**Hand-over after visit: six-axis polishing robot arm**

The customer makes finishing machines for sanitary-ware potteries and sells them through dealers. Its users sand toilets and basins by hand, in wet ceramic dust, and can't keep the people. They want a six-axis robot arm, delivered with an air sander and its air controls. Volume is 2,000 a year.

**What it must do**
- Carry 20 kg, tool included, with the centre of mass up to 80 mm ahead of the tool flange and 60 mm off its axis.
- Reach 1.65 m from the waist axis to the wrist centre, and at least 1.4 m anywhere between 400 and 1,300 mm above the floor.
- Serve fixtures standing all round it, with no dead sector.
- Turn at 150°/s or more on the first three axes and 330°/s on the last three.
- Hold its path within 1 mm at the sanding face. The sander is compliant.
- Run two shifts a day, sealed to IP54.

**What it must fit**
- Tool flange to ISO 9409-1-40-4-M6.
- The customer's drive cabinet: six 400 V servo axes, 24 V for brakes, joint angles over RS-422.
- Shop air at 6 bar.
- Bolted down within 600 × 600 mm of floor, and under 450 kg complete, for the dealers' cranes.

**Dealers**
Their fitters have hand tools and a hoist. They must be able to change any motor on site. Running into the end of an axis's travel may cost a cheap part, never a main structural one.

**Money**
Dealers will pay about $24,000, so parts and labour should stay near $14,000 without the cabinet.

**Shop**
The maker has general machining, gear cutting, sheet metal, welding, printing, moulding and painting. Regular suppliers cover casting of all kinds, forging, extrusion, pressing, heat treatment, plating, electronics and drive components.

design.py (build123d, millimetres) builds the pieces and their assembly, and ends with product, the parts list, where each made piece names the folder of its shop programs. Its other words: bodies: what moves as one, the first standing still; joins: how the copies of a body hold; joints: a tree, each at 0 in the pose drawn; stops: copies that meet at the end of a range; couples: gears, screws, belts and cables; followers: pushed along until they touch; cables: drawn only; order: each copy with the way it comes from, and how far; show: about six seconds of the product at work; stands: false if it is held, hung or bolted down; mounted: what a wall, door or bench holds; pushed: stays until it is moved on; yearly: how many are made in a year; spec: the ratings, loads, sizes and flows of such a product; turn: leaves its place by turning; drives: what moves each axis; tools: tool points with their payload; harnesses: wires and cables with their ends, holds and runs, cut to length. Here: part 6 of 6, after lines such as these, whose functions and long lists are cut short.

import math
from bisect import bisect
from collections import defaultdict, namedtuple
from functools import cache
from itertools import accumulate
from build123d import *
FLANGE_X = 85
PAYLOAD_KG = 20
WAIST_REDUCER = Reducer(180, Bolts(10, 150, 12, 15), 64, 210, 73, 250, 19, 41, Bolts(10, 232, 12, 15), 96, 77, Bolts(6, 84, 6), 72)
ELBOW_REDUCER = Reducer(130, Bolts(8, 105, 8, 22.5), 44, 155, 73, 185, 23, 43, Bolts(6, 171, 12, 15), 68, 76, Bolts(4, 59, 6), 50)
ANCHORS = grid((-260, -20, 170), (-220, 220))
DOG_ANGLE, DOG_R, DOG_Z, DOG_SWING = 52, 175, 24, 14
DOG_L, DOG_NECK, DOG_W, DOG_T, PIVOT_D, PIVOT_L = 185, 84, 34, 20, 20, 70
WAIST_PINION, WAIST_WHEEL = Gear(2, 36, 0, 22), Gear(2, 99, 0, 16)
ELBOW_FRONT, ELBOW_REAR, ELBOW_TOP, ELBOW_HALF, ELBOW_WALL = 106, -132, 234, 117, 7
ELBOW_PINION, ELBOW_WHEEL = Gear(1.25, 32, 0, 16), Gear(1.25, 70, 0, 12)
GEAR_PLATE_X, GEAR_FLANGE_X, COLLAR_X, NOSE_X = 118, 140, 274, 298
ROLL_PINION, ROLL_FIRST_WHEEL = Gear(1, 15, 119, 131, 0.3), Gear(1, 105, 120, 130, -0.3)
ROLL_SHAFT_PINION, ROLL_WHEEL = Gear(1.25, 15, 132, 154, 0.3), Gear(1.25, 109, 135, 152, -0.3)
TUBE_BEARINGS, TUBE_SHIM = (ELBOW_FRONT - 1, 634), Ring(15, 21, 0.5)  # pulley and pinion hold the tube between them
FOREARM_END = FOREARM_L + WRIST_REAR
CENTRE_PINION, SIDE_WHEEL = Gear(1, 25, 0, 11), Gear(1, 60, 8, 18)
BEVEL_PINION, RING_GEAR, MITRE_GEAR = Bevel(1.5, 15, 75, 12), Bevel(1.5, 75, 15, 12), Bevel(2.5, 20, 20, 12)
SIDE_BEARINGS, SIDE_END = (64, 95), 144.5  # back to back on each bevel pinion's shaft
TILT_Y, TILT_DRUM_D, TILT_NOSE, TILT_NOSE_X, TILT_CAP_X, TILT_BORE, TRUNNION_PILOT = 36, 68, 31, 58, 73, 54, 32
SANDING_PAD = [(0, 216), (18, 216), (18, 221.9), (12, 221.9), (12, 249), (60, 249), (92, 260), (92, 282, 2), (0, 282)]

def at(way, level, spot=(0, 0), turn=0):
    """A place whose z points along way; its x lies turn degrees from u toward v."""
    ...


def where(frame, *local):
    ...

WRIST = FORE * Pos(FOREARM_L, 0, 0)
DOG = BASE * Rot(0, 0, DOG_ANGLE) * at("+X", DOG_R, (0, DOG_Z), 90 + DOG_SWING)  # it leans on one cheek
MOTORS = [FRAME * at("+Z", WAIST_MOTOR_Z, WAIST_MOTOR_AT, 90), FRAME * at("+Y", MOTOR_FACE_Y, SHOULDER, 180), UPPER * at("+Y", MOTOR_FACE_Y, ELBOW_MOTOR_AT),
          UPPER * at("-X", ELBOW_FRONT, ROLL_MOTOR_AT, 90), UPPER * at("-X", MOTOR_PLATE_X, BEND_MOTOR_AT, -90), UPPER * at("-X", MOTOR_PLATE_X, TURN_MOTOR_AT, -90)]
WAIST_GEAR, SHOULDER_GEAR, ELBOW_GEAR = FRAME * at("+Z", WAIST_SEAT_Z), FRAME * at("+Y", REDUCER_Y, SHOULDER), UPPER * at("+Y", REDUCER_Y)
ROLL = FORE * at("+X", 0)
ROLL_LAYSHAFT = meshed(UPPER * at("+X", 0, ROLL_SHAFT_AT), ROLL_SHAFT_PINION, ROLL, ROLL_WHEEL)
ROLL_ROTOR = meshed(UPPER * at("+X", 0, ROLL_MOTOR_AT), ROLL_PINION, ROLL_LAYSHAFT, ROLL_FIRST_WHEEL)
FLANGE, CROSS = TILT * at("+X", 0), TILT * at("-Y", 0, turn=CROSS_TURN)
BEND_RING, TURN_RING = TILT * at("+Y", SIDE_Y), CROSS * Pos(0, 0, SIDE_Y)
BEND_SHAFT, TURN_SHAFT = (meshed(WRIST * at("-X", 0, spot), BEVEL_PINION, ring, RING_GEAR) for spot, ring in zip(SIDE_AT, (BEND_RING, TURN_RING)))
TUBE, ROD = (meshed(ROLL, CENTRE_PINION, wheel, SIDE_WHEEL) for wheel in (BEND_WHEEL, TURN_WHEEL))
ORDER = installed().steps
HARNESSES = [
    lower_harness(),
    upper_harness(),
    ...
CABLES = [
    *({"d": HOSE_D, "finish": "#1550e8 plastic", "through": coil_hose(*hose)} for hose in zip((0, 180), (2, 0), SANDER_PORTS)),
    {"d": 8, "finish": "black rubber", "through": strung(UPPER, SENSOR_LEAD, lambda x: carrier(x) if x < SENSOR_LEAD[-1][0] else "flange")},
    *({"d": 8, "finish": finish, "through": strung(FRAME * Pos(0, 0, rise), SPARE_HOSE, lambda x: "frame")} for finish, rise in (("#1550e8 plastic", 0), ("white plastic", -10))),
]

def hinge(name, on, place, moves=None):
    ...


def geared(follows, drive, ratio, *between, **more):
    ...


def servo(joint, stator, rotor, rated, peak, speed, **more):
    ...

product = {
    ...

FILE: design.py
    # The ranges are the controller's; axes 1 to 3 and 5 have stops just beyond them. Its zones keep the forearm off the floor, the frame and motor 1,
    # which it would meet at an elbow angle of -224 with the lower arm upright
    "joints": [
        hinge("waist", "base", WAIST_GEAR * Pos(0, 0, 40), "frame"),
        hinge("shoulder", "frame", SHOULDER_GEAR * Pos(0, 0, 40), "lower arm"),
        hinge("elbow", "lower arm", ELBOW_GEAR * Pos(0, 0, 40), "upper arm"),
        hinge("roll", "upper arm", ROLL * Pos(0, 0, COLLAR_X), "forearm"),
        hinge("bend", "forearm", WRIST * at("+Y", 0), "tilt"),
        hinge("turn", "tilt", FLANGE * Pos(0, 0, TILT_NOSE_X), "flange"),
        hinge("pad", "flange", FLANGE * Pos(0, 0, SANDING_PAD[0][1])),
        hinge("stop dog", "base", DOG * Pos(0, 0, DOG_T / 2)) | {"range": [-2 * DOG_SWING, 0]},
        hinge("waist wheel", "frame", WAIST_GEAR * Pos(0, 0, WAIST_REDUCER.hub_z)),
        hinge("waist rotor", "frame", MOTORS[0]),
        hinge("shoulder rotor", "frame", MOTORS[1]),
        hinge("elbow wheel", "upper arm", ELBOW_GEAR * Pos(0, 0, ELBOW_REDUCER.hub_z)),
        hinge("elbow rotor", "upper arm", MOTORS[2]),
        hinge("roll shaft", "upper arm", ROLL_LAYSHAFT * Pos(0, 0, GEAR_FLANGE_X)),
        hinge("roll rotor", "upper arm", ROLL_ROTOR * Pos(0, 0, ELBOW_FRONT)),
        hinge("bend shaft", "forearm", BEND_SHAFT * Pos(0, 0, SIDE_BEARINGS[1])),
        hinge("drive tube", "forearm", TUBE * Pos(0, 0, TUBE_BEARINGS[1])),  # its rear bearing sits in the upper arm
        hinge("bend rotor", "upper arm", MOTORS[4]),
        hinge("cross shaft", "tilt", TURN_RING),
        hinge("turn shaft", "forearm", TURN_SHAFT * Pos(0, 0, SIDE_BEARINGS[1])),
        hinge("drive rod", "forearm", ROD * Pos(0, 0, FOREARM_END)),
        hinge("turn rotor", "upper arm", MOTORS[5]),
    ],
    "stops": [{"joint": "stop dog", "at": angle, "between": ["Dog collar-1", "Base-1"]} for angle in (-2 * DOG_SWING, 0)],
    "followers": [{"joint": "stop dog", "between": ["Stop dog-1", "Frame-1"], "pushed": True}],

    "couples": [
        geared("waist wheel", "waist", 36.75, "Waist reducer input-1", "Waist reducer carrier-1", unit=True),
        geared("waist rotor", "waist wheel", -WAIST_WHEEL.teeth / WAIST_PINION.teeth, "Waist pinion-1", "Waist wheel-1"),
        geared("shoulder rotor", "shoulder", 145, "Shoulder reducer input-1", "Shoulder reducer carrier-1", unit=True),
        geared("elbow wheel", "elbow", 59, "Elbow reducer input-1", "Elbow reducer carrier-1", unit=True),
        geared("elbow rotor", "elbow wheel", -ELBOW_WHEEL.teeth / ELBOW_PINION.teeth, "Elbow pinion-1", "Elbow wheel-1"),
        geared("roll shaft", "roll", -ROLL_WHEEL.teeth / ROLL_SHAFT_PINION.teeth, "Roll pinion shaft-1", "Roll wheel-1"),
        geared("roll rotor", "roll shaft", -ROLL_FIRST_WHEEL.teeth / ROLL_PINION.teeth, "Roll motor pinion-1", "Roll first wheel-1"),
        geared("bend shaft", "bend", -RING_GEAR.teeth / BEVEL_PINION.teeth, "Bevel pinion-1", "Ring gear-2"),
        geared("drive tube", "bend shaft", SIDE_WHEEL.teeth / CENTRE_PINION.teeth, "Tube pinion-1", "Side wheel-2"),
        # tube and rod lie on axis 4: their pulleys also turn with the roll, and motors 5 and 6 make up for it
        {"follows": "bend rotor", "drive": "drive tube", "between": ["Motor pulley-1", "Tube pulley-1"], "belt": "Belt-1"},
        # the cross shaft lies on axis 5: its ring gear turns by bend and turn together, and motor 6 makes up for the bend; a couple has one driver only
        geared("cross shaft", "turn", -1, "Mitre gear-1", "Mitre gear-2"),
        geared("turn shaft", "cross shaft", -RING_GEAR.teeth / BEVEL_PINION.teeth, "Bevel pinion-2", "Ring gear-1"),
        geared("drive rod", "turn shaft", SIDE_WHEEL.teeth / CENTRE_PINION.teeth, "Rod pinion-1", "Side wheel-1"),
        {"follows": "turn rotor", "drive": "drive rod", "between": ["Motor pulley-2", "Rod pulley-1"], "belt": "Belt-2"},
    ],
    # rated and peak are the controller's limits, within what motor and gearing give
    "drives": [
        servo("waist", "Large motor stator-1", "Large motor rotor-1", 580, 1700, 180),
        servo("shoulder", "Large motor stator-2", "Large motor rotor-2", 1170, 3000, 180),
        servo("elbow", "Elbow motor stator-1", "Elbow motor rotor-1", 350, 990, 185),
        servo("roll", "Roll motor stator-1", "Roll motor rotor-1", 60, 180, 385),
        servo("bend", "Bend motor stator-1", "Bend motor rotor-1", 44, 110, 400, **{"with": "roll"}),
        servo("turn", "Wrist motor stator-1", "Wrist motor rotor-1", 20, 40, 500, **{"with": "bend"}),  # and with the roll
        {"joint": "pad", "by": ["Sander-1", "Sanding pad-1"], "rated": 0.4, "peak": 0.8, "speed": 36000},
    ],
    "tools": [{"on": "Tool flange-1", "at": where(FLANGE, 0, 0, FLANGE_X), "payload_kg": PAYLOAD_KG}],
    "harnesses": HARNESSES,
    "cables": CABLES,
    "order": ORDER,
    "show": [
        {"move": {"waist": -30, "shoulder": 22, "elbow": -6, "bend": -16, "pad": 720}, "seconds": 1.2},
        {"move": {"waist": 20, "turn": 50, "pad": 2160}, "seconds": 1.4},
        {"move": {"shoulder": 34, "elbow": 8, "roll": 60, "bend": -50, "turn": -60, "pad": 3240}, "seconds": 1.2},
        {"move": {"waist": -15, "roll": -40, "bend": -125, "pad": 4680}, "seconds": 1.4},
        {"move": {"waist": 0, "shoulder": 0, "elbow": 0, "roll": 0, "bend": 0, "turn": 0, "pad": 5400}, "seconds": 1.2},
    ],
    "stands": False,
    "mounted": ["Floor plate-1", *(f"Floor anchor-{k + 1}" for k in range(len(ANCHORS)))],
    # ip: gaskets and the two cable seals close all that holds plugs, boards, belts or gears; the lower arm holds only jacketed cables, is open at its window and hub, and drains
    "spec": {"grams": 380000, "ip": 54, "mates": [["Tool flange-1", "PCD 40"]]},
}
